Hi, the provincial livestock office is re-equipping family-run laying houses and will buy by tender, about 150 machines a year. The hens stand in two rows of four-tier A-frame cages, and the mash is scooped in by hand. We want to offer a travelling feed gantry that spans both rows and fills all sixteen troughs in one pass. The lowest compliant bid wins, so works cost must stay under 2,600 dollars. Farms are far from us: whatever wears, and the switchgear, should be what a local dealer stocks.

The cages are fixed. Bottom troughs are 2,240 mm apart across a row and 1,240 mm apart across the middle aisle, centre to centre. Each tier up sits 220 mm further in and 430 mm higher. Feed should come out 140 mm above the floor at the bottom tier. Cages are 1.65 m tall, houses 70 m long and 7.5 m between walls, and the filling spout is 2.9 m up. Carry 100 kg of mash (about 0.5 kg per litre) for each cage face, lay anything from 150 to 350 g per metre of trough, keep every trough within 10% of the setting, and finish a pass in 7 minutes. Supply is 380 V three-phase. The tender caps motor ratings at 1.3 kW in all and asks IP54 against dust and splashing. The delivery, with the first 6 m of track a side, must stay under 700 kg, since four people with a hand hoist put it up.

It has to run at set hours with nobody at the controls, warn before it moves, and stop if it is blocked. People use the middle aisle, so nobody there may get fingers or hair caught in the drives. We're a farm-machinery welding shop. Our lathe takes a metre between centres, and our steel comes in 6 m lengths.

**Design reasoning**

**What one pass asks for**

At 350 g/m, four troughs over 70 m take 0.35 x 4 x 70 = 98 kg, so 100 kg a face is one full pass. Seven minutes means at least 10 m/min. The truss carries 400 kg of mash over a span of more than 6 m. The trough positions fix where the feed falls: four outlets 220 mm apart over each cage face, ending 140, 570, 1,000 and 1,430 mm above the floor.

**One hopper to a face, straight over its troughs**

One large hopper with a cross conveyor would need only one filling point, but it adds a conveyor and puts 400 kg in one place. Four hoppers let the feed fall straight down, so I take four. Each is 850 x 490 mm and holds about 210 litres: 127 in the upright part and 80 in the sloping part. The rims stand 2,536 mm above the floor, under the spout.

The side walls slope at 60 degrees to a slot 93 mm wide. Weak mash can bridge a slot of up to about 70 mm, so the slot has to be wider than that. A bolted trough closes the bottom and comes off downward for cleaning.

**A truss, not two plain beams**

Two 120 x 60 x 3 tubes over the 6,570 mm span would weigh about 110 kg and sag some 17 mm under the mash alone. The same weight of steel in two welded faces 450 mm deep, with 60 x 40 x 2 chords, is estimated to sag 3.5 mm at 44 MPa, still to be tested. That matters because a long shaft hangs in bearings under it. The chords are 6,630 mm long, more than our stock, so each is 5,200 plus 1,430 mm, butt-welded beside a post. The middle bay has no diagonal, so a hand can reach the feed speed knob through it.

**Keeping two legs in step**

A motor on each leg needs something to hold the two together. One motor and a shaft across the truss do it mechanically and save a drive, which the price asks for. A 0.75 kW cycloidal gearmotor of 59:1 turns a 25 mm line shaft through a 19:18 chain. A chain down each leg drives the front axle.

- Speed: 1,400 / 59 x 19/18 = 25 r/min on 150 mm wheels, or 11.8 m/min.
- Force: 5.1 N m x 59 x 18/19, less a fifth, is 228 N m, or 3,000 N at the treads. Rolling takes about 200 N loaded, and the driven wheels slip at about 900 N, so slip limits the push.
- Twist: if one leg takes its full 450 N, that is 34 N m. Over 3,300 mm of shaft this lets it lag by about 2.7 mm.

The line shaft is two 3,207 mm lengths, too long for our lathe. It is bright bar, chamfered and cross-drilled, with its sprockets and coupling held by spring pins.

**Wheels that find their own rail**

The legs are too springy sideways to guide anything, so each cast-iron wheel straddles its 30 mm rail with two flanges and 3 mm of play a side. With the load evenly shared, a wheel carries (540 + 400) x 9.81 / 4 = 2.3 kN. Between bearings 114 mm apart that bends the axle to 66 N m, about 52 MPa at its keyway. The axles are C45 in stock UCP205 blocks. Plates before and behind the wheels reach down to 8 mm above the rail.

**Measuring mash**

An open gate alone would let the dose follow the mash's mood. I put an eight-pocket wheel over each outlet: 160 cm³, or 80 g, a turn. At 15 to 75 r/min it lays 100 to 510 g/m. A 0.55 kW gearmotor with a friction variator sets this by one knob, with no electronic drive in the dust. A slide gate under each outlet trims that trough.

The wheels take 11 N m, the stirrers between them 12 and the bearings 3, so 26 in all against 48 available. The wheels are moulded in polyurethane, and a vane folds over a stone. If a trough sets solid, an M4 screw in the drive shears at 77 N m.

Each hopper has its own 970 mm hexagon shaft, joined to the next by links in loose sleeves, so a hopper may stand 8 mm out of line.

**Tubes among the cages**

Soft polythene tubes of 45 mm carry the feed down, tied to thin steel rods on the three lower tiers. Rigid pipes would bend or catch when knocked.

**Chains over people's heads**

The feed and travel chains run over the middle aisle at about head height. Each gets a closed sheet case, parted along its two shafts so that its front half comes off with them in place. Gaps are 3 mm round the lower shafts or their hubs and 2 to 8 mm round the gearmotor hubs, depending on shims. A sheet trough 1,240 mm long hangs under both shafts across the aisle, its walls higher than the shafts. The leg chains have their own cases.

**Processes at 150 a year**

- Frames: sawn stock tube and angle, welded in jigs and painted.
- Hoppers, guards and control box: laser-cut sheet, folded on the brake or, for the chain cases' rims, rolled.
- Road wheels, 600 a year: sand cast and turned.
- Metering wheels, housings and outlet cups, 2,400 of each: moulded, which needs draft on the walls.
- Sleeves, coupling and axles: turned, all well under a metre.

Bearings, 08B chain, sprockets, gearmotors and switchgear are bought.

**Power, leads and running alone**

The supply comes down from the roof by a trailing cable with a plug that parts at 200 N; tipping the empty gantry takes about 1,500 N. The control box hangs on the front of the truss over the aisle. A time switch calls each run, or a green button starts it. Whoever presses that cannot see the outer aisles, so a programmable relay sounds a horn for 5 s before either. A sensor on each leg counts holes in the idle wheel, since one alone misses a block on the other leg. The relay stops both motors when either gives no pulse for 0.8 s: holes pass 0.4 s apart, and a loaded gantry may take 0.55 s from rest to the first. Limit switches trip 400 mm before the buffers. There is no brake; I estimate 280 mm of coasting at most, to be tested.

**Putting it up and looking after it**

Rails first, then the legs, then the truss, each lifted alone. The bare truss is the heaviest lift, about 155 kg, or under 40 kg for each of four people even without the hoist. Hoppers bolt in from above; shafts and troughs go up from below. The motors follow, then the feed case's rear half, which must go on before the line shaft, then that shaft, the leg cases' back plates, the chains, the other guards, the tubes and the box. For an aisle chain or the shear screw, the aisle trough (four bolts) and the front half of a case (two bolts) come off.

**Check against the brief**

- Trough positions and outlet heights: met; the bottom outlets stand 620 and 2,860 mm from the aisle's middle, so 1,240 mm apart across it and 2,240 mm across a row.
- Cages 1.65 m: met; the truss is at 1.90 m, and the lowest bearing over the ridge at about 1.82 m.
- 7.5 m between walls: met, 6.80 m over the stop buttons. The legs leave only about 0.35 m to the wall, so the outer aisles must be empty during a run. That rule alone protects nobody: each leg needs a trip bar fore and aft, clear of the end stops, that stops both motors and gives by more than the coasting distance.
- Spout at 2.9 m: met; hopper rims 2.54 m, cable hank 2.59 m.
- 100 kg a face: met by volume, but only just: the mash stands about 20 mm below the rim when levelled. Truss stress to be tested.
- 150 to 350 g/m: met by calculation, 100 to 510.
- Within 10%: to be tested by weighing each outlet and trimming its gate.
- 7 minutes: met, 5.9.
- 380 V and 1.3 kW: met, 0.75 + 0.55. The travel motor is far larger than rolling needs, which leaves a saving open.
- IP54: to be tested. The gearmotors and all fittings in the control box's door must also be ordered to it, which the parts list doesn't ask yet.
- 700 kg: met as drawn, estimated at 590 with the track. The trough lid, shaft covers, trip bars, skew switch and travel brake still to come must stay within the 110 kg left.
- Set hours: met while the supply stays on. Missed after a power cut, when nothing starts until a green button is pressed: a safe way for the relay to re-arm by itself has to be worked out. Warning: met, 5 s of horn before timed starts and starts from the buttons alike.
- Stops if blocked: met when the whole gantry is held, missed when one leg alone is. In the 0.8 s before the motors stop, the other leg runs on by about 160 mm, and then it coasts; the flanges' play lets it lead by only some 35 mm. A wheel may climb its rail, so both rails must be kept clear. How short the wait must be, so that no wheel climbs, has to be tested, and one below 0.55 s takes more holes. No wait is enough alone: 35 mm pass in 0.18 s, and the coasting follows. The gantry needs a switch that feels the skew, and a brake on the travel motor.
- Aisle guarding: met for chains, and for hair and clothes from below. Missed for fingers at the shafts: the trough is open on top, so a hand put over its wall on purpose reaches them. Over the cages the shafts are bare. The trough needs a lid and the bare shafts fixed covers, whose fit round bearings and chain cases, weight and cost have to be worked out.
- Headroom, which the brief leaves free: 1.77 m under the feed case, and about 1.34 m under the control box's cable loops. These would strike people standing there, so the middle aisle needs such trip bars too.
- Dealer parts: met for round-bore bearings, chain and the switchgear. A timer board would come only from us, so a programmable relay does its work; the program goes with each machine on a memory card, for a new relay of the same make. Hexagon-bore bearings are a farm-machinery item, still to be checked with dealers, as are the sprockets with their bores and cross holes, the gearmotors and the breakaway plug. Missed for the metering wheels, stirrers, road wheels and chain tensioners, which come only from us. Would a set of spares with each machine do for these?
- Lathe and 6 m stock: met; the longest pieces with turned ends are the 970 mm shafts, and the longest cut is the 6,000 mm rail.
- 2,600 dollars: not costed, which must be done before we bid. The single travel motor, stock tube, folded sheet and knob-set variator serve it; the parts still to come add to the cost.

The model below still lacks the trip bars, trough lid, shaft covers, skew switch and travel brake. All of them hold up its release, and so do the restart after a power cut and the test of the wheel sensors' wait.

design.py (build123d, millimetres) builds the pieces and their assembly, and ends with product, the parts list, where each made piece names the folder of its shop programs. Part 1 of 4:

FILE: design.py
"""Travelling feed gantry for two rows of four-tier A-frame layer cages. X runs along the truss, Y along the rows."""

from collections import defaultdict
from math import acos, atan2, cos, degrees, hypot, pi, radians, sin, sqrt, tan
from types import SimpleNamespace

from build123d import *


SIDES = (-1, 1)
CLEAR = {4: 4.5, 5: 5.5, 6: 6.6, 8: 9, 10: 11, 12: 13.5}  # clearance holes, ISO 273
PITCH = {4: 0.7, 5: 0.8, 6: 1, 8: 1.25, 10: 1.5}
LEAD_IN = 1  # chamfer on shaft ends and bores
BEND_R, CORNER_R = 2, 5  # inside a sheet's bend; at a plate's corner

# ---- Truss: with full hoppers it sags 3.5 and bears 44 MPa. Tubes, angles and channels are (width, height, wall); plates are (length, width, thickness).
CHORD_TUBE = (40, 60, 2)
TIE_TUBE = (40, 40, 2)
BRACE_TUBE = (30, 30, 2)
TRUSS_Z, TRUSS_H = 1900, 450
FACE_Y = 270  # from the middle to each face's chords
BAY, BAYS = 730, 9
DIAGONAL_ANGLE, DIAGONAL_X = 38, (710, 1455, 2160, 2910)
CHORD_W, CHORD_H = CHORD_TUBE[:2]
LEG_X = BAY * BAYS / 2
POST_X = [BAY * i - LEG_X for i in range(BAYS + 1)]
TRUSS_END, TRUSS_TOP = LEG_X + CHORD_H / 2, TRUSS_Z + TRUSS_H
POST_L, TIE_L = TRUSS_H - 2 * CHORD_H, 2 * FACE_Y - CHORD_W
FRONT_Y = -FACE_Y - CHORD_W / 2
LONG_CHORD_L = 5200  # the chords are longer than 6 m stock, and are butt-welded beside a post
SPLICE_X, SHORT_CHORD_L = LONG_CHORD_L - TRUSS_END, 2 * TRUSS_END - LONG_CHORD_L
LONG_CHORD_X, SHORT_CHORD_X = SPLICE_X - LONG_CHORD_L / 2, SPLICE_X + SHORT_CHORD_L / 2
VENT_D = 4  # for each tube that is welded shut; posts and diagonals breathe into the top chord
VENT_X = sorted([*POST_X, *(side * (x + (-1) ** k * POST_L / 2 / tan(radians(DIAGONAL_ANGLE))) for side in SIDES for k, x in enumerate(DIAGONAL_X))])
PLUG_HEAD, PLUG_DEPTH, PLUG_GRIP = 4, 14, 0.04  # plugs keep wash water out of the chords and end stops
DIAGONAL_L = POST_L / sin(radians(DIAGONAL_ANGLE))
DIAGONAL_CUTS = (DIAGONAL_ANGLE - 90, DIAGONAL_ANGLE - 90)
TIE_X, TIE_Z = (-LEG_X, -2095, -1755, -520, 460, 1755, 2035, LEG_X), TRUSS_TOP - 35

# ---- Hoppers: one over each cage face
AISLE_X = -30
ACROSS_AISLE, ACROSS_ROW = 1900, 1580
HOPPER_L, HOPPER_W, HOPPER_H = 850, 490, 712  # 210 litres, for 100 kg of mash
HOPPER_T = 1.5
CREASE_H, WALL_SLOPE, END_TAPER = 404, 60, 40
RIM_FLANGE, SIDE_LAP, END_NECK = 20, 26, 92
FLOOR_W, FLOOR_H, FLOOR_T = 100, 62, 2  # a trough round the metering shaft: its mouth is a slot 93 wide, and mash of 300 Pa bridges 70 at most
FLOOR_BOLT_X, FLOOR_BOLT_Z = (-350, 0, 350), 48  # it comes off downward with its meters, for cleaning
PORT_L, PORT_W = 50, 38
LUG_ANGLE, LUG_GAUGE, LUG_HOLE = (30, 30, 3), 17, 11
RUBBER_PAD, RUBBER_GAP = (8.4, 24, 3), 2.5  # they keep the loaded chords' strain out of hoppers and box, and seal the box's bolt holes
TIERS, OUTLET_PITCH = 4, 220
HOPPER_X = sorted(AISLE_X + side * (ACROSS_AISLE / 2 + far) for side in SIDES for far in (0, ACROSS_ROW))
LUG_L, LUG_PITCH = 2 * FACE_Y + CHORD_W, HOPPER_L + 2 * LUG_GAUGE
LUG_X = [x + side * LUG_PITCH / 2 for x in HOPPER_X for side in SIDES]
OUTLET_X = [OUTLET_PITCH * (i - (TIERS - 1) / 2) for i in range(TIERS)]
NECK_X = HOPPER_L / 2 - END_TAPER

# ---- Pillow blocks UCP205, which hang under angle bearers
BLOCK_H, BLOCK_BOLTS = 36.5, 105
BLOCK_FOOT, BLOCK_SLOT = (38, 140, 13), (19, 13)
BLOCK_RING_D, BLOCK_RING_W, NIPPLE = 68, 24, (7, 10)
INSERT_D, INSERT_SHORT, INSERT_LONG = 34, 14.3, 19.8
INSERT_SCREW_X, RACE_D, RACE_W = 16, 46, 8
RUN_GAP = 0.1  # between the parts of a bought unit
BEARER_ANGLE, BEARER_GAUGE = (50, 50, 5), 30
BEARER_OFF = 510  # from a hopper's middle
END_BEARER_X, MIDDLE_BEARER_X = 3120, (-120, 60)
BEARER_X = sorted([-END_BEARER_X, *MIDDLE_BEARER_X, END_BEARER_X, *(x + BEARER_OFF for x in HOPPER_X[:-1]), *(x - BEARER_OFF for x in HOPPER_X[1:])])
LINE_BEARER_X = [BEARER_X[i] for i in (0, 2, 4, 5, 7, 9)]

# ---- Flange bearings BLF205 on the hoppers' ends, each over a cover that shuts the slot by which its shaft drops out
OVAL_BOLTS, OVAL_EAR_D, OVAL_T, OVAL_TILT = 76, 19, 11, 30
OVAL_BOSS_D, OVAL_BOSS_L, OVAL_RACE_X = 62, 22, 13
COVER, END_SLOT = (90, 79, 2), 27
OVAL_HOLES = [(side * OVAL_BOLTS / 2 * cos(radians(OVAL_TILT)), side * OVAL_BOLTS / 2 * sin(radians(OVAL_TILT))) for side in SIDES]

# ---- The metering shafts through the hoppers, and the line shaft behind them
SHAFT_D, HEX_AF = 25, 22
LINE_Y = 160
SHAFT_GAP, LINE_END = 1, 3208  # the ends of each half of the line shaft
METER_SHAFT_L, CENTRE_SHAFT_L = 970, 350  # one shaft to a hopper, and one for the shear hub
OUTER_SHIFT = 60  # the outer hoppers' shafts are set inward, and end at their outer bearings
HEX_NOSE_D, HEX_NOSE_ANGLE = 19, 30  # the lead-in on each hexagon bar
MUFF_D, MUFF_L, MUFF_AF = 35, 60, 22.8  # links float between the shafts in loose muffs: a hopper may stand 8 out of line
MUFF_MOUTH_D, MUFF_SCREW_X, LINK_GAP = 27, 18, 0.5  # each shaft is slid up to its link before its bearings are locked
AISLE_LINK_L = (ACROSS_AISLE - METER_SHAFT_L - CENTRE_SHAFT_L) / 2 - 2 * LINK_GAP
ROW_LINK_L = ACROSS_ROW - METER_SHAFT_L - OUTER_SHIFT - 2 * LINK_GAP
COUPLING_D, COUPLING_L, COUPLING_PIN_X = 45, 80, 20
PIN_D, PIN_WALL = 8, 1.5  # ISO 8752
KEY_W, KEY_H, KEY_SEAT, KEY_TOP = 8, 7, 4, 15.8  # DIN 6885
WHEEL_KEY_L, SPROCKET_KEY_L = 50, 22
SET_D, SET_L = 6, 6  # ISO 4026
SHAFT_Z = TRUSS_Z - BLOCK_H
KEY_FLOOR = SHAFT_D / 2 - KEY_SEAT
BEARER_HOLES = [y + side * BLOCK_BOLTS / 2 for y in (0, LINE_Y) for side in SIDES]

# ---- Chain 08B-1 and its sprockets, ISO 606
CHAIN_P, ROLLER_D = 12.7, 8.5
CHAIN_INNER, CHAIN_OUTER = 7.75, 14.5
PLATE_H, PLATE_WAIST = 11.8, 8.4
TOOTH_W, TOOTH_TIP, TOOTH_FLARE, SEAT_R = 7.2, 3, 25, 4.3
SPROCKET_HUB_D, SPROCKET_L, SPROCKET_SCREW_X = 45, 28, 16
TRAVEL_TEETH, LINE_TEETH = 19, 18
FEED_TEETH, METER_TEETH = 27, 38
TRAVEL_CHAIN_X, FEED_CHAIN_X = 122, -50  # these two run over the aisle
CHAIN_INBOARD = 105  # the leg chains run on the cage side of the legs
LEG_CHAIN_X = LEG_X - CHAIN_INBOARD
SPROCKET_KEY_X = (SPROCKET_L - TOOTH_W) / 2
LINE_PIN_X = (COUPLING_PIN_X, TRAVEL_CHAIN_X - SPROCKET_SCREW_X, LEG_CHAIN_X + SPROCKET_SCREW_X)

# ---- Shear hub on the centre shaft: its sprocket drives it through one screw, which saves the gearmotor if a trough sets solid
HUB_D, HUB_SCREW_X = 45, 17
HUB_HEX_L, HUB_HEX_AF, HUB_RELIEF_D = 66, 22.1, 26
HUB_FLANGE_D, HUB_FLANGE_T = 88, 10
HUB_JOURNAL_D, HUB_JOURNAL_L, HUB_PLAY = 35, 44, 0.05
SHEAR_D, SHEAR_HOLE, SHEAR_R = 4, 4.2, 35  # in grade 4.8 it lets go at 77 N m; wheels take 11, stirrers 12 and bearings 3
COLLAR_D, COLLAR_W, COLLAR_SCREW = 56, 16, (8, 10)  # DIN 705
HUB_FACE_X = FEED_CHAIN_X + TOOTH_W / 2
HUB_START, HUB_END = HUB_FACE_X - HUB_JOURNAL_L, HUB_HEX_L / 2

# ---- Outlet cups: each is screwed under the floor, which its two cheeks clasp
CUP_L, CUP_W, METER_WALL = 96, 45, 2.5
FLANGE_L, FLANGE_W, FLANGE_T = 104, 110, 4
CHEEK, CHEEK_PLAY = (60, 3, 28), 0.4
FUNNEL_DROP, FUNNEL_SLOPE = 68, 64
SPIGOT_L = 32
METER_DRAFT, BORE_DRAFT, MOULD_FILLET = 1, 0.5, 1

# ---- Meters: a pocket wheel fills in the mash, and carries it down through a housing to the port and its slide gate
METER_L, METER_H, SHROUD_R, METER_BORE = 62, 40, 39.5, 37
METER_SCREWS, PILLAR_D, PILOT_D, PILOT_L = (36, 70), 9, 3.5, 27
ROTOR_D, ROTOR_L = 76, 55  # 160 cm3, or 80 g, a turn
ROTOR_HUB_D, ROTOR_HUB_L, ROTOR_AF = 34, 68, 22.3
VANES, VANE_T = 8, 4  # polyurethane of 95 Shore A: mash bends a vane by under 1; it folds over a stone at 100 N, or 4 N m, and springs back
STIRRER_D, STIRRER_TILT = 72, 40  # two wobble discs between each two wheels space them, and keep the mash in the trough moving
STIRRER_PLAY = 1  # between each two wheels, so that each floats in its own housing when the polyurethane is warm
STIRRER_L = (OUTLET_PITCH - ROTOR_HUB_L - STIRRER_PLAY) / 2
STIRRER_X = [x + (OUTLET_PITCH + side * STIRRER_L) / 2 for x in OUTLET_X[:-1] for side in SIDES]
GATE_W, GATE_T, GATE_PLAY, GATE_LAP = 43, 1.5, 0.25, 1
GATE_TRAVEL, GATE_STUD_X, GATE_END_X, GATE_TAB = 50, 78, 154, 18  # shut, the tab stands 9.5 clear of the nut's wings
FLOOR_Z = SHAFT_Z - METER_H

DROP_D, DROP_WALL = 45, 2
DROP_END_Z, TIER_STEP = 140, 430
DROP_NECK, DROP_LEAN, DROP_SWING, DROP_BEND_R = 150, 20, 150, 300
BAND_W, BAND_T, BAND_DROP, BAND_WORM = 9, 0.7, 9, (8, 20)
STAY_D, STAY_BEARING = 8, 40  # the rod lies this many degrees right of its tube's front
STAY_NECK, STAY_LEAN, STAY_SHORT, STAY_BEND_R = 70, 15, 50, 30
TAB_W, TAB_T, TAB_H = 40, 5, 50
STRAP_W, STRAP_T, STRAP_UP = 4.8, 1.2, 90
CHORD_STRAP_X = (-2700, -1885, -1200, -710, 770, 1550, 2300)
DROP_TOP, STAY_TOP = FLOOR_Z - FLOOR_T - FUNNEL_DROP, TRUSS_Z + 45
STAY_DX = (DROP_D + STAY_D) / 2 * sin(radians(STAY_BEARING))
STAY_DY = (DROP_D + STAY_D) / 2 * cos(radians(STAY_BEARING))
STAY_Y = FRONT_Y - TAB_T - STAY_D / 2

# ---- Rails and wheels. Each wheel keeps to its rail by two flanges, and the legs give where the gauge strays
RAIL_TUBE = (30, 50, 3)
RAIL_L = 6000  # one length a side; a 70 m house takes twelve, end to end
TRAVEL = 2200  # each way, on that length
FOOT, FOOT_PITCH, FEET, ANCHOR_PITCH = (220, 60, 6), 980, 7, 110
WHEELBASE, TREAD_D, TREAD_W = 1130, 150, 36
WHEEL_FLANGE_D, FLANGE_FLARE, WHEEL_W, WHEEL_HUB_D = 172, 2, 52, 45
WHEEL_WEB, WHEEL_RIM_D, WHEEL_BOSS_D = 14, 126, 54
WHEEL_DRAFT, WHEEL_FILLET = 5, 5
WEB_HOLES, WEB_HOLE_D, WEB_HOLE_R = 6, 16, 45  # on the idle wheels, one passes each wheel sensor every 0.4 s
AXLE_D = SHAFT_D - 0.02
AXLE_END, DRIVE_AXLE_END = 80, 130
FOOT_T = FOOT[2]
RAIL_TOP = FOOT_T + RAIL_TUBE[1]
AXLE_Z = RAIL_TOP + TREAD_D / 2
IDLE_SEATS = [(0, WHEEL_KEY_L)]
DRIVE_SEATS = [*IDLE_SEATS, (CHAIN_INBOARD - SPROCKET_KEY_X, SPROCKET_KEY_L)]

# ---- Carriages and ladder legs
CHANNEL, CHANNEL_GAUGE, CARRIAGE_L = (80, 45, 5), 27, 1400
PAD, PAD_BOLTS = (90, 120, 6), 84
WHEEL_PLATE, END_PLATE = (130, 180, 6), (166, 96, 6)
TOE_GUARD_W, TOE_GUARD_GAP = 70, 8  # each end plate reaches down before its wheel
RUNG_Z = range(370, 1700, 260)
STRUT_TUBE, STRUT_ANGLE = (60, 40, 2), 60
KNEE_RUN, KNEE_ANGLE = 245, 45
BUFFER_D, BUFFER_H, BUFFER_STUD = 40, 30, 23
AXLE_BLOCK_X = CHORD_H / 2 + CHANNEL_GAUGE
WHEEL_HUB_L = 2 * (AXLE_BLOCK_X - INSERT_SHORT)
CHANNEL_HOLES = [end * WHEELBASE / 2 + side * BLOCK_BOLTS / 2 for end in SIDES for side in SIDES]
CARRIAGE_Z = AXLE_Z + BLOCK_H
CARRIAGE_TOP, BUFFER_Z = CARRIAGE_Z + CHANNEL[0], CARRIAGE_Z + CHANNEL[0] / 2
LEG_TOP = TRUSS_Z - 2 * PAD[2]
UPRIGHT_L = LEG_TOP - CARRIAGE_Z
STRUT_L, STRUT_CUTS = (WHEELBASE / 2 + FRONT_Y) / cos(radians(STRUT_ANGLE)), (STRUT_ANGLE - 90, STRUT_ANGLE)
KNEE_L, KNEE_CUTS = KNEE_RUN / cos(radians(KNEE_ANGLE)), (KNEE_ANGLE, KNEE_ANGLE - 90)

# ---- Cases round the leg chains. Each half is a back plate with a tensioner in a slot, a guard on two posts, and a cap over its end
GUARD_W, GUARD_H, GUARD_T, BACK_T = 160, 46, 1.5, 4
GUARD_PAST, GUARD_NOTCH, BACK_NOTCH, GUARD_INBOARD = 55, 36, 56, 128
GUARD_POST_L, GUARD_POST_THREAD = 45, 14
GUARD_POSTS = [(300, 60), (850, -60)]  # outside both strands, which the tensioners push inward
CAP_LEG, CAP_PLAY, CAP_HOLES = 44, 0.5, [(-35, side * 58) for side in SIDES]
SPACER_D, SPACER_THREAD, SPACER_DRILL = 16, 14, 20
PUCK_D, PUCK_BORE, PUCK_L, PUCK_PLAY = 30, 14.25, 31, 0.5
PUCK_ALONG, PUCK_TRAVEL = 180, 50  # the two take up 15 of chain, and the strands stay 6 apart; a cranked link then shortens it by 12.7
SLEEVE_D, SLEEVE_WALL = 14, 2.5
BACK_Z, CAP_END = -GUARD_T - GUARD_POST_L - BACK_T, -GUARD_PAST - BEND_R - GUARD_T
SPACER_L = GUARD_INBOARD - GUARD_POST_L - BACK_T - CHORD_H / 2
LEG_CHAIN_L = hypot(LINE_Y + WHEELBASE / 2, SHAFT_Z - AXLE_Z)
GUARD_L = GUARD_PAST + LEG_CHAIN_L / 2 - 1
GUARD_HOLES = [(SHAFT_Z - z) / (SHAFT_Z - AXLE_Z) * LEG_CHAIN_L for z in RUNG_Z[3:5]]

# ---- End stops, limit switches with their ramps, wheel sensors and stop stations
STOP_H = 190
LIMIT_Y, LIMIT_Z = 400, 130
LIMIT_BODY, LIMIT_SCREWS, LIMIT_STROKE = (30, 64, 25), 20, 6
PLUNGER_D, PLUNGER_REACH, PLUNGER_IN, ROLLER = 10, 60, 14, (12, 5)
LIMIT_PLATE, LIMIT_PLATE_HOLE_Y = (50, 150, 4), -55
RAMP_L, RAMP_T, RAMP_LEAD, RAMP_RISE = 540, 15, 60, 16
RAMP_PRESS, COAST = 4, 400  # the switch is pressed in this far before the buffers meet; the gantry coasts 200 loaded and 280 empty
SENSOR_D, SENSOR_L, SENSOR_PITCH, SENSOR_GAP, SENSOR_NUT = 12, 50, 1, 2, (17, 4)  # IEC 60947-5-2, M12 x 1
SENSOR_PLATE, SENSOR_PLATE_X = (80, 54, 4), 32
SENSOR_HOLE = (SENSOR_PLATE[0] / 2 - 15, SENSOR_PLATE[1] / 2 - BLOCK_H)
STOP_PLATE, STOP_SCREWS, STOP_BOX_Z = (70, 110, 6), 86, 1280
STOP_BOX, STOP_EARS, MUSHROOM = (68, 68, 54), (20, 100, 4), (40, 12, 22, 14)
STOP_Y = TRAVEL + CARRIAGE_L / 2 + END_PLATE[2] + BUFFER_H
LIMIT_X = LEG_X + CHORD_H / 2 + CHANNEL[1] + LIMIT_PLATE[2] + LIMIT_BODY[2] / 2
RAMP_Y = TRAVEL + LIMIT_Y - COAST + RAMP_L / 2 - RAMP_LEAD
RAMP_H = LIMIT_Z - PLUNGER_REACH + RAMP_PRESS - FOOT_T

# ---- Gearmotors. Outlines are (x, radius), with x from the output face for a case, and from the motor's flange for its shell and stator.
MOTOR_H, MOTOR_BOLTS, MOTOR_FOOT = 120, (70, 150), (100, 180, 14)
OUTPUT_L, OVERHANG = 40, 35
BED_W, BED_H, BED_T, BED_R = 130, 40, 4, 4
SHIM = (100, 30, 2)  # more shims lift a gearmotor, which tensions its chain
BED_Z = TRUSS_Z + 52
MOTOR_Z = BED_Z + SHIM[2] + MOTOR_H
MOTOR_SHELL = [(0, 20), (0, 80), (12, 80), (12, 56), (20, 62), (122, 62), (122, 66), (176, 66), (187, 61), (193, 50), (193, 0),
               (191, 0), (191, 49), (185, 60), (175, 64), (134, 64), (134, 20), (122, 20), (118, 56), (22, 56), (12, 20)]
FINS, FIN_T, FIN_X, FIN_L = 24, 3, 22, 98
GRILLE = (12, 26, 6, 32)
TERMINAL_BOX, TERMINAL_BOX_AT = (70, 60, 80), (90, 85, 20)
MOTOR_GLAND, MOTOR_GLAND_AT = (22, 14), (55, 98, 30)
TRAVEL_DRIVE = SimpleNamespace(
    name="Travel", at=(TRAVEL_CHAIN_X + OVERHANG, 3, MOTOR_Z), turn=0, foot_x=60, motor_x=150, fin_r=77, bolts=(6, 66, 66, 128), plug=(97, 66),
    case=[(0, 36), (6, 36), (6, 42), (62, 44), (72, 56), (72, 72), (84, 72), (84, 75), (110, 75), (110, 72), (122, 72), (122, 58), (140, 58), (140, 80), (150, 80)],
    bearings=(8, 55), rotor_from=85, lobes=59, pin_circle=57, pin_r=2, throw=0.7, cam_d=44, disc_x=86, drive_pins=(8, 38, 12))
FEED_DRIVE = SimpleNamespace(
    name="Feed", at=(FEED_CHAIN_X - OVERHANG, 0, MOTOR_Z), turn=180, foot_x=135, motor_x=160, fin_r=68, bolts=(4, 42, -5, 4), plug=(36, 60),
    case=[(0, 52), (6, 60), (52, 60), (52, 64), (60, 64), (60, 72), (72, 72), (72, 68), (148, 68), (148, 80), (160, 80)],
    bearings=(8, 24), rotor_from=118, lobes=9, pin_circle=44, pin_r=5, throw=2.5, cam_d=30, disc_x=53, drive_pins=(6, 25, 8))
KNOB_X, KNOB_Y, KNOB_Z = 100, 100, 86
KNOB_D, KNOB_W, KNOB_STEM = 72, 20, 12
KNOB_FLUTES, KNOB_HEAD = (10, 12), (56, 110, 44)

# ---- Cases round the travel and feed chains. Each parts along its two shafts; a half is a rolled rim between two cheeks, on a lug with two bolts
CASE_W, CASE_SPLIT, CASE_GAP = 42, 1, 3  # gaps to ISO 13857, table 4
CASE_LIFT, MOTOR_NOTCH = 6, 55  # shims may lift a gearmotor this far: the gap round its sprocket's hub stays within 2 to 8
CASE_LUG, CASE_LUG_HOLES, CASE_LUG_Z = (100, 50, 4), (13, 38), BED_Z - 26
TRAVEL_BED_X = TRAVEL_DRIVE.at[0] + TRAVEL_DRIVE.foot_x
TRAVEL_CASE = SimpleNamespace(drive=TRAVEL_DRIVE, shaft_y=LINE_Y, radii=(51, 53), seat_x=TRAVEL_BED_X - BED_W / 2, lug_y=(41, 185))
FEED_CASE = SimpleNamespace(drive=FEED_DRIVE, shaft_y=0, radii=(91, 69), seat_x=MIDDLE_BEARER_X[1] - BEARER_GAUGE - SPACER_L, lug_y=(-90, 90))

# ---- Shaft guard: a trough under both shafts and their couplings, as long as the aisle is wide, on four posts under the bearers
TROUGH_L, TROUGH_Y, TROUGH_H = 1240, (-105, 240), 68
TROUGH_POST_L, TROUGH_POST_AF, TROUGH_POST_THREAD = 70, 17, 20
TROUGH_CUT_X, TROUGH_CUT_Y = (ACROSS_AISLE - HOPPER_L) / 2 - 5, 65  # its front corners are cut back for the hoppers' floors
TROUGH_POSTS = [(side * (ACROSS_AISLE / 2 - BEARER_OFF), y) for side in SIDES for y in (BEARER_HOLES[0], BEARER_HOLES[-1])]
TROUGH_Z, GREASE_HOLE = TRUSS_Z - TROUGH_POST_L, 32

# ---- Inside the gearmotors
DISC_T, DISC_GAP, CARRIER_T = 10, 2, 10
OUTPUT_BEARING, ROTOR_BEARING = (25, 52, 15), (17, 40, 12)  # 6205 and 6203
OUTPUT_SEAL = (25, 40, 7)  # DIN 3760
STATOR = [(24, 37), (24, 49), (38, 52), (38, 56), (102, 56), (102, 52), (116, 49), (116, 37), (102, 35), (102, 33), (38, 33), (38, 35)]
CAGE_D, CAGE_X, CAGE_L, REAR_BEARING_X = 65, 38, 64, 122
FAN_X, FAN_D, FAN_W, FAN_BLADES = 145, 110, 25, 6
VARIATOR_ROOM, SPIDER_X = (92, 148, 58), 100
PLANETS, PLANET_X, PLANET_ORBIT = 5, 128, 38
PLANET_D, PLANET_T = 39, 4
VARIATOR_RATIO = 2.5  # the knob sets 1.5 to 7.4

# ---- Control box. Its own frame has the back on z = 0, y upward and the door toward +z.
BOX_X, BOX_Z = 296, 1653
DOOR_W, DOOR_H, DOOR_RIM = 300, 400, 15
BOX_W, BOX_H, BOX_D = DOOR_W - 8, DOOR_H - 14, 160
BOX_T, BOX_R = 1.5, 1.5
GASKET, GASKET_W, GASKET_T, GASKET_GAP = (DOOR_W - 6, DOOR_H - 6), 11, 5, 3.75  # soft sponge, 0.04 MPa at this squeeze
SEAL_T, SEAL_GAP = 1, 0.8  # under each fitting in the door, and each gland
HANGER, HANGER_PITCH, HANGER_BOLTS = (480, 50, 8), 264, (240, 280)
PANEL_HOLE, BUTTON_D = 22.5, 22  # IEC 60947-5-1
BUTTON_X, BUTTON_Y = [-54 + 41 * i for i in range(5)], -125
BUTTON_BEZEL, BUTTON_DEPTH, PANEL_NUT = 29, 38, (27, 5)
CLOCK_AT, CLOCK_FACE, CLOCK_WINDOW = (6, 143), (96, 48), (92, 45)  # the time switch, IEC 61554
CLOCK_DISPLAY, CLOCK_DISPLAY_Y = (76, 17), 5
CLOCK_KEYS, CLOCK_KEY, CLOCK_KEY_PITCH, CLOCK_KEY_Y = 5, (11, 6), 15, -10
SWITCH_AT, SWITCH_FACE, SWITCH_WINDOW = (-100, -108), (42, 66), (34, 56)
ON_KEY, OFF_KEY, SWITCH_KEY_Y = (20, 20, 11), (26, 22, 6), 12
SHACKLE_D = 5  # a padlock through the on key keeps it out
BEZEL_H, INSTRUMENT_DEPTH, BARB = 5, 36, 0.5
LOCK_AT, LOCK_DEPTH, LOCK_PLUG_D = (114, 0), 18, 14
LOCK_SQUARE, LOCK_CAM, LOCK_CRANK_X = 8, (38, 20, 4), 12
CAM_RAMP = (8, 2)  # on both edges: it catches the lip before the gasket is squeezed
HINGE_Y, HINGE_D, HINGE_L, HINGE_PIN = 120, 9, 24, 5
HINGE_LEAF, DOOR_SWING = 3, 198
GLAND_D, GLAND_HOLE, GLAND_AF = 20, 20.5, 24  # EN 62444, M20 x 1.5
GLAND_THREAD, GLAND_H, GLAND_BORE = 9, 24, 12.5  # its insert closes on cables of 6 to 12
GLAND_X, TOP_GLAND_X, GLAND_Z = (-103, -62, -21, 60), 70, 95
HORN_AT = (20, 135)  # in the gland plate
DOOR_HOLES = [LOCK_AT, *((x, BUTTON_Y) for x in BUTTON_X)]
DOOR_FACE = BOX_D + GASKET_GAP + BOX_T
BOX_BACK = FRONT_Y - HANGER[2] - RUBBER_GAP
HINGE_X, HINGE_Z = -DOOR_W / 2 - 5, DOOR_FACE - 11

# ---- Inside the control box
BOX_LIP = 14
PANEL, PANEL_SCREWS, PANEL_Z = (250, 350, 2), (200, 330), 10
DIN_RAIL, DIN_CROWN, DIN_T = (246, 35, 7.5), 27, 1  # EN 60715
DIN_Y, DIN_SCREWS, DIN_FOOT = (105, -5), 220, 4
BREAKER, BREAKER_X = (72, 85, 70), -80
ARRESTER, ARRESTER_X = (72, 90, 66), -6
SUPPLY, SUPPLY_X, LINE_CONTACTOR_X = (35, 90, 55), 50, 94
CONTACTOR, OVERLOAD, STARTER_X = (45, 77, 90), (45, 70, 70), [47 * i for i in range(-2, 3)]
SHOULDER, TERMINAL_ROWS = 0.7, 0.75  # shares of a device's depth and height
STRIP, STRIP_SCREWS, STRIP_WAYS = (116, 22, 16), 106, (12, 7.5, 6)
POWER_STRIP_AT, SIGNAL_STRIP_AT = (-62, -115), (30, -162)
RELAY, RELAY_AT, RELAY_WAYS = (107.5, 90, 72), (62, -100), 14  # the programmable relay
RELAY_RAIL = (106, 90)  # its own rail's length, and the pitch of its screws
RELAY_INPUTS = ["+24V", "GND", "READY", "GO1", "GO2", "PULSE1", "PULSE2", "KEY1", "KEY2", "KEY3", "CH1", "CH2"]  # the upper terminals, from the left
RELAY_OUTPUTS = ["READY", "SAFE", "RUN1", "READY", "SAFE", "CHAIN", "READY", "RUN2", "FEED", "READY", "CALL", "+24V"]  # the lower ones, two to a contact
EARTH_AT, DOOR_EARTH_AT = (-82, -148), (-20, -10)
SHELL_EARTH_AT, BACK_EARTH_AT, TRUSS_EARTH_AT = (BOX_T - BOX_W / 2, EARTH_AT[1], 60), (-70, 0, 0), (-HANGER_PITCH / 2, 0, BOX_BACK - FRONT_Y)

# ---- Cables
SUPPLY_D, LEAD_D, SIGNAL_D, SENSOR_LEAD_D, WIRE_D = 12, 10, 8, 5, 3
CABLE_BEND = 3.4  # radius, in diameters
RUN_Y, RUN_Z = -TIE_L / 2 + SIGNAL_D / 2 + 0.5, TRUSS_Z + CHORD_H  # along the front chord
LOOP_Z, LONG_LOOP_Z = 1375, 1340  # the drip loops under the box
WIRE_LANE, LOOM_Y, CLIP = 117, 55, (18, 22, 12)
BOX_CLIP_AT = (BOX_T + CLIP[1] / 2 - BOX_W / 2, LOOM_Y, WIRE_LANE)
DOOR_CLIP_AT = (-117, -LOOM_Y, DOOR_FACE - BOX_T - CLIP[1] / 2)
HOOK_X, HOOK_D, HOOK_R = 1090, 16, 24
HOOK_RISE, HOOK_REACH, HOOK_TIP = 235, 176, 50
HANK_LOOPS, HANK_LAYERS = 30, 6
HANK_BOTTOM, HANK_W, HANK_NECK = 1600, 300, 190
CLEAT, CLEAT_AT = (37, 30, 30), (HOOK_X - HANK_NECK / 2, 4 - FACE_Y, RUN_Z + 16.5)  # it takes the trailing cable's pull
LEAD_CLEAT_AT = (TRAVEL_BED_X + BED_W / 2 + CLEAT_AT[2] - RUN_Z, 0, CASE_LUG_Z)  # a second one carries the travel motor's lead over the shafts
RISER = (1420, -330, 2800)
COUPLER_D, COUPLER_L, COUPLER_Z = 36, 70, 1820  # each half; it parts at 200 N if the cable snags, and tipping the gantry takes 1550
COUPLER_NOSE, COUPLER_GLAND = (26, 22), 22

# ---- Fasteners: heads and nuts are (across flats or diameter, height)
FLANGE_HEAD, FLANGE_NUT = {6: (10, 6.6), 8: (13, 8.1), 10: (15, 9.2)}, {8: (13, 8), 10: (15, 10)}  # DIN 6921 and 6923
FLANGE_RIM = {6: (14.2, 1.1), 8: (17.9, 1.2), 10: (21.8, 1.5)}
HEX_NUT, NYLON_RING = {4: (7, 3.2), 6: (10, 5.2), 10: (16, 8.4)}, (6.6, 5)
CAP_HEAD, SOCKET = {4: (7, 4), 8: (13, 8)}, {4: 3, 8: 6}
PAN_HEAD = {4: (8, 3.1), 4.2: (8, 3.5)}
SMALL_WASHER, TOOTHED_WASHER = (4.3, 9, 0.8), (6.4, 11, 0.7)
WING = [(4, 2.8), (5.5, 2.8), (11.4, 7.2), (15, 13.8), (10.2, 15.6), (4, 7.8)]
CLINCH_HOLE, CLINCH_BODY, CLINCH_SHANK = {4: 5.4, 6: 8.7}, {4: (7.9, 2), 6: (11, 4)}, 0.9
STUD_D, STUD_L = 6, 16
RIVET_NUT_D, RIVET_NUT_L = 11, 16
STANDOFF_D, STANDOFF_L = {4: 7.1}, 10

ON_FLOOR = (Align.CENTER, Align.CENTER, Align.MIN)


# ---------------------------------------------------------------- sketches and features that pieces share

def outline(points, plane=Plane.XY):
    turn = sum(a[0] * b[1] - a[1] * b[0] for a, b in zip(points, [*points[1:], points[0]]))
    with BuildSketch(plane) as sketch:
        Polygon(*(points if turn > 0 else points[::-1]), align=None)
    return sketch.sketch


def both_sides(half):
    """The points of a right half, followed by those of its mirror image."""
    return [*half, *((-u, v) for u, v in reversed(half))]


def grid(pitch, centre=(0, 0)):
    return [(centre[0] + i * pitch[0] / 2, centre[1] + j * pitch[1] / 2) for i in SIDES for j in SIDES]


def folded(points, thickness, radius, plane):
    """The section of a bent sheet that lies to the left of the line through the points."""
    line = [Vector(*p) for p in points]
    ways = [(b - a).normalized() for a, b in zip(line, line[1:])]
    lefts = [Vector(-w.Y, w.X) for w in ways]
    far = [p + (a + b) * (thickness / (1 + a.dot(b))) for p, a, b in zip(line, [lefts[0], *lefts], [*lefts, lefts[-1]])]
    with BuildSketch(plane) as sketch:
        Polygon(*line, *reversed(far), align=None)
        for k in range(1, len(line) - 1):
            inner, outer = (far[k], line[k]) if ways[k - 1].cross(ways[k]).Z > 0 else (line[k], far[k])
            fillet(sketch.vertices().sort_by_distance(inner)[0], radius)
            fillet(sketch.vertices().sort_by_distance(outer)[0], radius + thickness)
    return sketch.sketch


def trough(width, height, thickness, radius, plane):
    """The section of a sheet with its outer face on top and both edges folded down."""
    return folded(both_sides([(width / 2, -height), (width / 2, 0)]), thickness, radius, plane)


def tube_section(size):
    width, height, wall = size
    with BuildSketch(Plane.YZ) as sketch:
        RectangleRounded(width, height, 2 * wall)
        RectangleRounded(width - 2 * wall, height - 2 * wall, wall, mode=Mode.SUBTRACT)
    return sketch.sketch


def angle_section(size):
    width, height, wall = size
    return outline([(0, 0), (width, 0), (width, wall), (wall, wall), (wall, height), (0, height)], Plane.YZ)


def channel_section(size):
    width, height, wall = size
    return outline(both_sides([(width / 2, 0), (width / 2, height), (width / 2 - wall, height), (width / 2 - wall, wall)]), Plane.YZ)


def round_x(d, start, end, mode=Mode.ADD, at=((0, 0),)):
    """Round bosses or bores along X."""
    with BuildSketch(Plane.YZ.offset(start)) as sketch:
        with Locations(*at):
            Circle(d / 2)
    extrude(sketch.sketch, end - start, mode=mode)


def hexagon(af, plane, length, mode=Mode.ADD, at=((0, 0),)):
    with BuildSketch(plane) as sketch:
        with Locations(*at):
            RegularPolygon(af / 2, 6, major_radius=False)
    extrude(sketch.sketch, length, mode=mode)


def circle_of(count, radius, start=0):
    return [(radius * cos(radians(start + 360 * i / count)), radius * sin(radians(start + 360 * i / count))) for i in range(count)]


def holes(d, points):
    """Through holes along Z."""
    with Locations(*points):
        Hole(d / 2)


def set_screw_hole(x, radius, d=SET_D):
    with Locations(Pos(x, 0, 0) * Rot(180, 0, 0)):
        Cylinder(d / 2, radius, align=ON_FLOOR, mode=Mode.SUBTRACT)


def hub_keyway(length):
    Box(2 * length, KEY_W, KEY_TOP, align=ON_FLOOR, mode=Mode.SUBTRACT)


def key_seats(seats):
    for x, length in seats:
        with BuildSketch(Plane.XY.offset(KEY_FLOOR)) as sketch:
            with Locations((x, 0)):
                SlotOverall(length, KEY_W)
        extrude(sketch.sketch, KEY_H, mode=Mode.SUBTRACT)


def cut_tube(size, length, cuts=(0, 0)):
    """A length of box tube along X, its ends cut at these angles from square."""
    height = size[1]
    with BuildPart() as part:
        extrude(tube_section(size), length / 2 + height, both=True)
        start, end = (height * tan(radians(cut)) for cut in cuts)
        ends = [(-length / 2 - start, -height), (length / 2 - end, -height), (length / 2 + end, height), (-length / 2 + start, height)]
        extrude(outline(ends, Plane.XZ), size[0], both=True, mode=Mode.INTERSECT)
    return part.part


def vented_tube(size, length, cuts=(0, 0), vents=(0,)):
    with BuildPart() as part:
        add(cut_tube(size, length, cuts))
        with Locations(*[(x, 0, -size[1] / 2) for x in vents]):
            Cylinder(VENT_D / 2, size[1], mode=Mode.SUBTRACT)
    return part.part


def plate(size, *drilled):
    with BuildPart() as part:
        with BuildSketch():
            RectangleRounded(size[0], size[1], CORNER_R)
        extrude(amount=size[2])
        for d, points in drilled:
            holes(d, points)
    return part.part


def bent_rod(points, radius, d, wall=None):
    """A rod or tube that leaves the origin along Z and follows the (y, z) points."""
    with BuildPart() as part:
        with BuildLine(Plane.YZ) as path:
            FilletPolyline(*points, radius=radius)
        with BuildSketch():
            Circle(d / 2)
            if wall:
                Circle(d / 2 - wall, mode=Mode.SUBTRACT)
        sweep(path=path.line)
    return part.part


def ring(bore, outside, width):
    with BuildPart() as part:
        round_x(outside, 0, width)
        round_x(bore, 0, width, Mode.SUBTRACT)
    return part.part


# ---------------------------------------------------------------- truss

def along_chord(stations, middle, length):
    return [x - middle for x in stations if abs(x - middle) < length / 2]


def top_chord(middle, length):
    with BuildPart() as part:
        add(vented_tube(CHORD_TUBE, length, vents=along_chord(VENT_X, middle, length)))
        with Locations(*[(x, 0, CHORD_H / 2) for x in along_chord(LUG_X, middle, length)]):
            Hole(RIVET_NUT_D / 2, CHORD_H / 2)
    return part.part


def make_long_top_chord():
    return top_chord(LONG_CHORD_X, LONG_CHORD_L)


def make_short_top_chord():
    return top_chord(SHORT_CHORD_X, SHORT_CHORD_L)


def make_long_bottom_chord():
    return cut_tube(CHORD_TUBE, LONG_CHORD_L)


def make_short_bottom_chord():
    return cut_tube(CHORD_TUBE, SHORT_CHORD_L)


def make_post():
    return cut_tube(CHORD_TUBE, POST_L)


def make_diagonal():
    return cut_tube(BRACE_TUBE, DIAGONAL_L, DIAGONAL_CUTS)


def make_cross_member():
    return vented_tube(TIE_TUBE, TIE_L)


def make_rung():
    return vented_tube(BRACE_TUBE, TIE_L)


def make_bearer():
    with BuildPart() as part:
        extrude(angle_section(BEARER_ANGLE), TIE_L / 2, both=True)
        holes(CLEAR[10], [(-y, BEARER_GAUGE) for y in BEARER_HOLES])
    return part.part


def make_motor_bed():
    with BuildPart() as part:
        extrude(trough(BED_W, BED_H, BED_T, BED_R, Plane.XZ), TIE_L / 2, both=True)
        with BuildSketch():
            with Locations(*grid(MOTOR_BOLTS)):
                SlotOverall(2 * CLEAR[10], CLEAR[10], rotation=90)  # sliding the travel motor trims its slanted chain
        extrude(amount=-BED_T, mode=Mode.SUBTRACT)
        case_bolts = [(y + side * along, CASE_LUG_Z - BED_Z) for side, y in zip(SIDES, TRAVEL_CASE.lug_y) for along in CASE_LUG_HOLES]
        round_x(CLEAR[8], -BED_W, 0, Mode.SUBTRACT, case_bolts)
    return part.part


def make_motor_shim():
    with BuildPart() as part:
        with BuildSketch():
            RectangleRounded(*SHIM[:2], CORNER_R)
            with Locations(*[(side * MOTOR_BOLTS[0] / 2, -SHIM[1] / 2) for side in SIDES]):
                SlotCenterToCenter(SHIM[1], CLEAR[10], rotation=90, mode=Mode.SUBTRACT)
        extrude(amount=SHIM[2])
    return part.part


def make_leg_pad():
    return plate(PAD, (CLEAR[10], [(0, side * PAD_BOLTS / 2) for side in SIDES]))


HANGER_HOLES = [(TRUSS_Z + CHORD_H - BOX_Z + side * HANGER_BOLTS[1] / 2, (HANGER_PITCH - HANGER_BOLTS[0]) / 2) for side in SIDES]


def make_box_hanger():
    with BuildPart() as part:
        Box(*HANGER, align=(Align.MIN, Align.CENTER, Align.CENTER))
        holes(CLEAR[8], HANGER_HOLES)
    return part.part


HOOK_PATH = [(0, 0), (0, HOOK_RISE), (-HOOK_REACH, HOOK_RISE), (-HOOK_REACH, HOOK_RISE + HOOK_TIP)]


def make_cable_hook():
    return bent_rod(HOOK_PATH, HOOK_R, HOOK_D)


# ---------------------------------------------------------------- legs, wheels and track

def make_upright():
    return cut_tube(CHORD_TUBE, UPRIGHT_L)


def make_strut():
    return vented_tube(STRUT_TUBE, STRUT_L, STRUT_CUTS)


def make_knee_brace():
    return vented_tube(BRACE_TUBE, KNEE_L, KNEE_CUTS)


def make_carriage_channel():
    with BuildPart() as part:
        extrude(channel_section(CHANNEL), CARRIAGE_L / 2, both=True)
        with BuildSketch(Plane.XZ):
            with Locations(*[(x, CHANNEL_GAUGE) for x in CHANNEL_HOLES]):
                Circle(CLEAR[10] / 2)
        extrude(amount=CHANNEL[0], mode=Mode.SUBTRACT)
    return part.part


def make_wheel_plate():
    return plate(WHEEL_PLATE)


def make_end_plate():
    with BuildPart() as part:
        with BuildSketch() as sketch:
            Rectangle(*END_PLATE[:2])
            Rectangle(TOE_GUARD_W, BUFFER_Z - RAIL_TOP - TOE_GUARD_GAP, align=(Align.CENTER, Align.MAX))
            fillet(sketch.vertices(), CORNER_R)
        extrude(amount=END_PLATE[2])
        Hole(CLEAR[8] / 2)
    return part.part


LIMIT_PLATE_HOLES = [(side * LIMIT_SCREWS / 2, LIMIT_PLATE_HOLE_Y) for side in SIDES]
STOP_PLATE_HOLES = [(0, side * STOP_SCREWS / 2) for side in SIDES]


def make_limit_plate():
    return plate(LIMIT_PLATE, (4, LIMIT_PLATE_HOLES))


def make_sensor_plate():
    return plate(SENSOR_PLATE, (SENSOR_D, [SENSOR_HOLE]))


def make_button_plate():
    return plate(STOP_PLATE, (4, STOP_PLATE_HOLES))


def wheel_dishes():
    """The cast hollows on both sides of the web."""
    for side in SIDES:
        floor, mouth = WHEEL_WEB / 2, WHEEL_HUB_L / 2 + WHEEL_FILLET
        narrow, wide = ((x - WHEEL_W / 2) * tan(radians(WHEEL_DRAFT)) for x in (floor, mouth))
        with BuildSketch() as dish:
            add(outline([(side * floor, WHEEL_BOSS_D / 2 - narrow), (side * mouth, WHEEL_BOSS_D / 2 - wide), (side * mouth, WHEEL_RIM_D / 2 + wide), (side * floor, WHEEL_RIM_D / 2 + narrow)]))
            fillet([v for v in dish.vertices() if abs(v.X) < WHEEL_WEB], WHEEL_FILLET)
        revolve(dish.sketch, Axis.X, mode=Mode.SUBTRACT)


def wheel_rim():
    """From the rim's face over the flange to the edge of the tread."""
    face, top = WHEEL_W / 2, WHEEL_FLANGE_D / 2
    return [(face, top - LEAD_IN), (face - LEAD_IN, top), (TREAD_W / 2 + FLANGE_FLARE, top), (TREAD_W / 2, TREAD_D / 2)]


def make_road_wheel():
    hub = WHEEL_HUB_L / 2
    half = [(hub - LEAD_IN, SHAFT_D / 2), (hub, SHAFT_D / 2 + LEAD_IN), (hub, WHEEL_HUB_D / 2 - LEAD_IN), (hub - LEAD_IN, WHEEL_HUB_D / 2), (WHEEL_W / 2, WHEEL_HUB_D / 2), *wheel_rim()]
    with BuildPart() as part:
        revolve(outline(both_sides(half)), Axis.X)
        wheel_dishes()
        hub_keyway(WHEEL_HUB_L)
        round_x(WEB_HOLE_D, -WHEEL_WEB, WHEEL_WEB, Mode.SUBTRACT, circle_of(WEB_HOLES, WEB_HOLE_R))
    return part.part


def axle(end, seats):
    with BuildPart() as part:
        round_x(AXLE_D, -AXLE_END, end)
        chamfer(part.edges().filter_by(GeomType.CIRCLE), LEAD_IN)
        key_seats(seats)
    return part.part


def make_drive_axle():
    return axle(DRIVE_AXLE_END, DRIVE_SEATS)


def make_idle_axle():
    return axle(AXLE_END, IDLE_SEATS)


def make_guard_spacer():
    with BuildPart() as part:
        Cylinder(SPACER_D / 2, SPACER_L, align=ON_FLOOR)
        with Locations((0, 0, SPACER_L)):
            Hole(8 / 2, SPACER_THREAD)
            Hole((8 - PITCH[8]) / 2, SPACER_DRILL)
    return part.part


def pitch_radius(teeth):
    return CHAIN_P / 2 / sin(pi / teeth)


PUCK_Y = pitch_radius(LINE_TEETH) + (PLATE_H + PUCK_D) / 2


def guard_back_blank():
    with BuildPart() as part:
        with BuildSketch():
            with Locations((-GUARD_PAST, 0)):
                RectangleRounded(GUARD_L, GUARD_W, CORNER_R, align=(Align.MIN, Align.CENTER))
                SlotCenterToCenter(2 * GUARD_PAST, BACK_NOTCH, mode=Mode.SUBTRACT)
            with Locations((PUCK_ALONG, PUCK_Y - PUCK_TRAVEL / 2)):
                SlotCenterToCenter(PUCK_TRAVEL, CLEAR[8], rotation=90, mode=Mode.SUBTRACT)
        extrude(amount=BACK_T)
        holes(CLEAR[8], [*((x, 0) for x in GUARD_HOLES), *GUARD_POSTS])
    return part.part


def make_guard_back():
    with BuildPart() as part:
        add(guard_back_blank())
        holes(6, CAP_HOLES)
    return part.part


def make_chain_guard():
    with BuildPart() as part:
        extrude(trough(GUARD_W, GUARD_H, GUARD_T, BEND_R, Plane.YZ.offset(-GUARD_PAST)), GUARD_L)
        with BuildSketch():
            with Locations((-GUARD_PAST, 0)):
                SlotCenterToCenter(2 * GUARD_PAST, GUARD_NOTCH)
        extrude(amount=-GUARD_T, mode=Mode.SUBTRACT)
        holes(CLEAR[8], GUARD_POSTS)
        holes(CLINCH_HOLE[6], CAP_HOLES)
    return part.part

def make_guard_cap():
    """A clip that shuts the case's mouth, and the notches of guard and back up to the shaft."""
    tip, back = CAP_LEG - GUARD_PAST, BACK_Z - CAP_PLAY - GUARD_T
    with BuildPart() as part:
        extrude(folded([(tip, GUARD_T), (CAP_END, GUARD_T), (CAP_END, back), (tip, back)], GUARD_T, BEND_R, Plane.XZ), GUARD_W / 2, both=True)
        for notch, z in ((GUARD_NOTCH, 0), (BACK_NOTCH, back)):
            with Locations((0, 0, z)):
                Cylinder(notch / 2, GUARD_T, align=ON_FLOOR, mode=Mode.SUBTRACT)
        holes(CLEAR[6], CAP_HOLES)
    return part.part


def make_tensioner():
    with BuildPart() as part:
        Cylinder(PUCK_D / 2, PUCK_L, align=ON_FLOOR)
        Hole(PUCK_BORE / 2)
    return part.part


def make_tensioner_sleeve():
    with BuildPart() as part:
        Cylinder(SLEEVE_D / 2, PUCK_L + PUCK_PLAY, align=ON_FLOOR)
        Hole(SLEEVE_D / 2 - SLEEVE_WALL)
    return part.part


def make_rail():
    return cut_tube(RAIL_TUBE, RAIL_L)


def make_end_stop():
    return cut_tube(RAIL_TUBE, STOP_H)


def make_rail_foot():
    return plate(FOOT, (CLEAR[12], [(side * ANCHOR_PITCH / 2, 0) for side in SIDES]))


def make_limit_ramp():
    with BuildPart() as part:
        extrude(outline(both_sides([(RAMP_L / 2, 0), (RAMP_L / 2, RAMP_H - RAMP_RISE), (RAMP_L / 2 - RAMP_LEAD, RAMP_H)])), RAMP_T)
    return part.part


# ---------------------------------------------------------------- shafts

def make_line_shaft():
    with BuildPart() as part:
        round_x(SHAFT_D, SHAFT_GAP, LINE_END)
        chamfer(part.edges().filter_by(GeomType.CIRCLE), LEAD_IN)
        holes(PIN_D, [(x, 0) for x in LINE_PIN_X])
    return part.part


def make_coupling():
    with BuildPart() as part:
        round_x(COUPLING_D, -COUPLING_L / 2, COUPLING_L / 2)
        round_x(SHAFT_D, -COUPLING_L / 2, COUPLING_L / 2, Mode.SUBTRACT)
        chamfer(part.edges().filter_by(GeomType.CIRCLE), LEAD_IN)
        holes(PIN_D, [(side * COUPLING_PIN_X, 0) for side in SIDES])
    return part.part


def hexagon_shaft(length):
    nose = (HEX_AF - HEX_NOSE_D / 2) / tan(radians(HEX_NOSE_ANGLE))
    with BuildPart() as part:
        hexagon(HEX_AF, Plane.YZ.offset(-length / 2), length)
        revolve(outline(both_sides([(length / 2, 0), (length / 2, HEX_NOSE_D / 2), (length / 2 - nose, HEX_AF)])), Axis.X, mode=Mode.INTERSECT)
    return part.part


def make_metering_shaft():
    return hexagon_shaft(METER_SHAFT_L)


def make_centre_shaft():
    return hexagon_shaft(CENTRE_SHAFT_L)


def make_aisle_link():
    return hexagon_shaft(AISLE_LINK_L)


def make_row_link():
    return hexagon_shaft(ROW_LINK_L)


def countersinks(d, start, end):
    """Lead-ins at both mouths of a bore along X."""
    for x, way in ((start, 1), (end, -1)):
        revolve(outline([(x, 0), (x, d / 2), (x + way * d / 2, 0)]), Axis.X, mode=Mode.SUBTRACT)


def make_muff():
    with BuildPart() as part:
        round_x(MUFF_D, -MUFF_L / 2, MUFF_L / 2)
        chamfer(part.edges().filter_by(GeomType.CIRCLE), LEAD_IN)
        countersinks(MUFF_MOUTH_D, -MUFF_L / 2, MUFF_L / 2)
        hexagon(MUFF_AF, Plane.YZ.offset(-MUFF_L / 2), MUFF_L, Mode.SUBTRACT)
        set_screw_hole(MUFF_SCREW_X, MUFF_D)
    return part.part


def make_shear_hub():
    with BuildPart() as part:
        round_x(HUB_JOURNAL_D - HUB_PLAY, HUB_START, HUB_FACE_X)
        round_x(HUB_FLANGE_D, HUB_FACE_X, HUB_FACE_X + HUB_FLANGE_T)
        round_x(HUB_D, HUB_FACE_X, HUB_END)
        round_x(HUB_RELIEF_D, HUB_START, -HUB_END, Mode.SUBTRACT)
        rims = part.edges().filter_by(GeomType.CIRCLE)
        chamfer(rims.group_by(Axis.X)[0] + rims.group_by(Axis.X)[-1] + rims.group_by(SortBy.RADIUS)[-1], LEAD_IN)
        revolve(outline([(HUB_END, 0), (HUB_END, HUB_RELIEF_D / 2), (HUB_END - HUB_RELIEF_D / 2, 0)]), Axis.X, mode=Mode.SUBTRACT)
        hexagon(HUB_HEX_AF, Plane.YZ.offset(-HUB_END), HUB_HEX_L, Mode.SUBTRACT)
        round_x(SHEAR_HOLE, HUB_FACE_X, HUB_FACE_X + HUB_FLANGE_T, Mode.SUBTRACT, [(0, -SHEAR_R)])
        for side in SIDES:
            set_screw_hole(side * HUB_SCREW_X, HUB_D)
    return part.part


# ---------------------------------------------------------------- guards over the aisle. A case's origin is on its lower shaft, and its X runs to the gearmotor's.

def case_run(case):
    """From the lower shaft to the gearmotor's, when that stands half way up its lift."""
    run = Vector(0, case.drive.at[1] - case.shaft_y, MOTOR_Z - SHAFT_Z)
    return run + run.normalized() * CASE_LIFT / 2


def case_flank(case):
    """The way in which the straight part of a rim faces."""
    lean = acos((case.radii[0] - case.radii[1]) / case_run(case).length)
    return Vector(cos(lean), sin(lean))


def half_case(case, wall=0):
    """The room in one half of a case, or with a wall its outline."""
    ends = [(Vector(x, 0), radius + wall) for x, radius in zip((0, case_run(case).length), case.radii)]
    with BuildSketch() as sketch:
        Polygon(*(centre for centre, _ in ends), *(centre + case_flank(case) * radius for centre, radius in reversed(ends)), align=None)
        for centre, radius in ends:
            with Locations(centre):
                Circle(radius)
        split(bisect_by=Plane.XZ.offset(-CASE_SPLIT / 2), keep=Keep.BOTTOM)
    return sketch.sketch


def guard_rim(case):
    with BuildPart() as part:
        extrude(half_case(case, GUARD_T), CASE_W / 2 - GUARD_T, both=True)
        extrude(half_case(case), CASE_W, both=True, mode=Mode.SUBTRACT)
    return part.part


def guard_cheek(case, hub_d, motor_side=False):
    with BuildPart() as part:
        extrude(half_case(case, GUARD_T), GUARD_T / 2, both=True)
        holes(hub_d + 2 * CASE_GAP, [(0, 0)])
        if motor_side:
            holes(MOTOR_NOTCH, [(case_run(case).length, 0)])
    return part.part


def make_feed_guard_rim():
    return guard_rim(FEED_CASE)


def make_feed_guard_left_cheek():
    return guard_cheek(FEED_CASE, SPROCKET_HUB_D + HUB_JOURNAL_D - SHAFT_D, motor_side=True)


def make_feed_guard_right_cheek():
    return guard_cheek(FEED_CASE, HUB_D)


def make_travel_guard_rim():
    return guard_rim(TRAVEL_CASE)


def make_travel_guard_left_cheek():
    up = case_run(TRAVEL_CASE).normalized() * (TRAVEL_CASE.radii[0] - VENT_D)
    with BuildPart() as part:
        add(guard_cheek(TRAVEL_CASE, SPROCKET_HUB_D))
        holes(VENT_D, [(-up.Z, -up.Y)])  # it drains the slanted case at its lowest point
    return part.part


def make_travel_guard_right_cheek():
    return guard_cheek(TRAVEL_CASE, SHAFT_D, motor_side=True)


def make_guard_lug():
    return plate(CASE_LUG, (LUG_HOLE, [(along, 0) for along in CASE_LUG_HOLES]))  # the wide holes let each half be centred on the hubs


def make_shaft_guard():
    front, rear = TROUGH_Y
    with BuildPart() as part:
        extrude(folded([(front, TROUGH_H), (front, -GUARD_T), (rear, -GUARD_T), (rear, TROUGH_H)], GUARD_T, BEND_R, Plane.YZ), TROUGH_L / 2, both=True)
        with BuildSketch():
            with Locations(*[(side * (TROUGH_CUT_X + HOPPER_L / 2), TROUGH_CUT_Y - HOPPER_W / 2) for side in SIDES]):
                RectangleRounded(HOPPER_L, HOPPER_W, CORNER_R)
            for case in (TRAVEL_CASE, FEED_CASE):
                chord = 2 * sqrt((case.radii[0] + GUARD_T) ** 2 - (SHAFT_Z - TROUGH_Z) ** 2)
                with Locations((case.seat_x - CASE_LUG[2] - CASE_W / 2 - AISLE_X, case.shaft_y)):
                    RectangleRounded(CASE_W + 2 * CASE_GAP, round(chord) + 2 * CASE_GAP, BEND_R)
        extrude(amount=TROUGH_H, both=True, mode=Mode.SUBTRACT)
        floor_corners = [part.edges().sort_by_distance((side * TROUGH_L / 2, TROUGH_CUT_Y, -GUARD_T / 2))[0] for side in SIDES]
        fillet([*floor_corners, *part.edges().group_by(Axis.Z)[-1].filter_by(Axis.Y)], CORNER_R)
        holes(CLEAR[10], TROUGH_POSTS)
        holes(GREASE_HOLE, [(x - AISLE_X, y) for x in MIDDLE_BEARER_X for y in (0, LINE_Y)])
    return part.part


# ---------------------------------------------------------------- hoppers and meters. A hopper's origin is the middle of its floor's top.

THROAT_Y = FLOOR_W / 2 - FLOOR_T
KNEE_H = CREASE_H - (HOPPER_W / 2 - THROAT_Y) * tan(radians(WALL_SLOPE))
SIDE_LINE = [(THROAT_Y, KNEE_H - SIDE_LAP), (THROAT_Y, KNEE_H), (HOPPER_W / 2, CREASE_H), (HOPPER_W / 2, HOPPER_H)]
END_LINE = [(NECK_X, 0), (NECK_X, END_NECK), (HOPPER_L / 2, CREASE_H), (HOPPER_L / 2, HOPPER_H)]


def floor_bolt_holes(d):
    with BuildSketch(Plane.XZ) as sketch:
        with Locations(*[(x, FLOOR_BOLT_Z) for x in FLOOR_BOLT_X]):
            Circle(d / 2)
    extrude(sketch.sketch, FLOOR_W, both=True, mode=Mode.SUBTRACT)


def make_hopper_side():
    with BuildPart() as part:
        extrude(folded([*SIDE_LINE, (HOPPER_W / 2 - RIM_FLANGE, HOPPER_H)], HOPPER_T, BEND_R, Plane.YZ), HOPPER_L / 2, both=True)
        between_ends = [(x - HOPPER_T, z) for x, z in [*END_LINE[:-1], (HOPPER_L / 2, HOPPER_H + RIM_FLANGE)]]
        extrude(outline(both_sides(between_ends), Plane.XZ), HOPPER_W, both=True, mode=Mode.INTERSECT)
        floor_bolt_holes(CLINCH_HOLE[6])
    return part.part


def make_hopper_end():
    """Its tongue seats the floor and carries the bearing, so that one cut sheet sets the wheels in their housings, within 0.7."""
    tongue = [(THROAT_Y - BEND_R, 0), (THROAT_Y, BEND_R)]
    with BuildPart() as part:
        extrude(folded(END_LINE, HOPPER_T, BEND_R, Plane.XZ), HOPPER_W, both=True)
        extrude(outline(both_sides([*tongue, *SIDE_LINE[1:]]), Plane.YZ), HOPPER_L, mode=Mode.INTERSECT)
        with BuildSketch(Plane.YZ):
            SlotCenterToCenter(2 * METER_H, END_SLOT, rotation=90)
            with Locations(*[(y, METER_H + z) for y, z in OVAL_HOLES]):
                Circle(RIVET_NUT_D / 2)
        extrude(amount=HOPPER_L, mode=Mode.SUBTRACT)
    return part.part
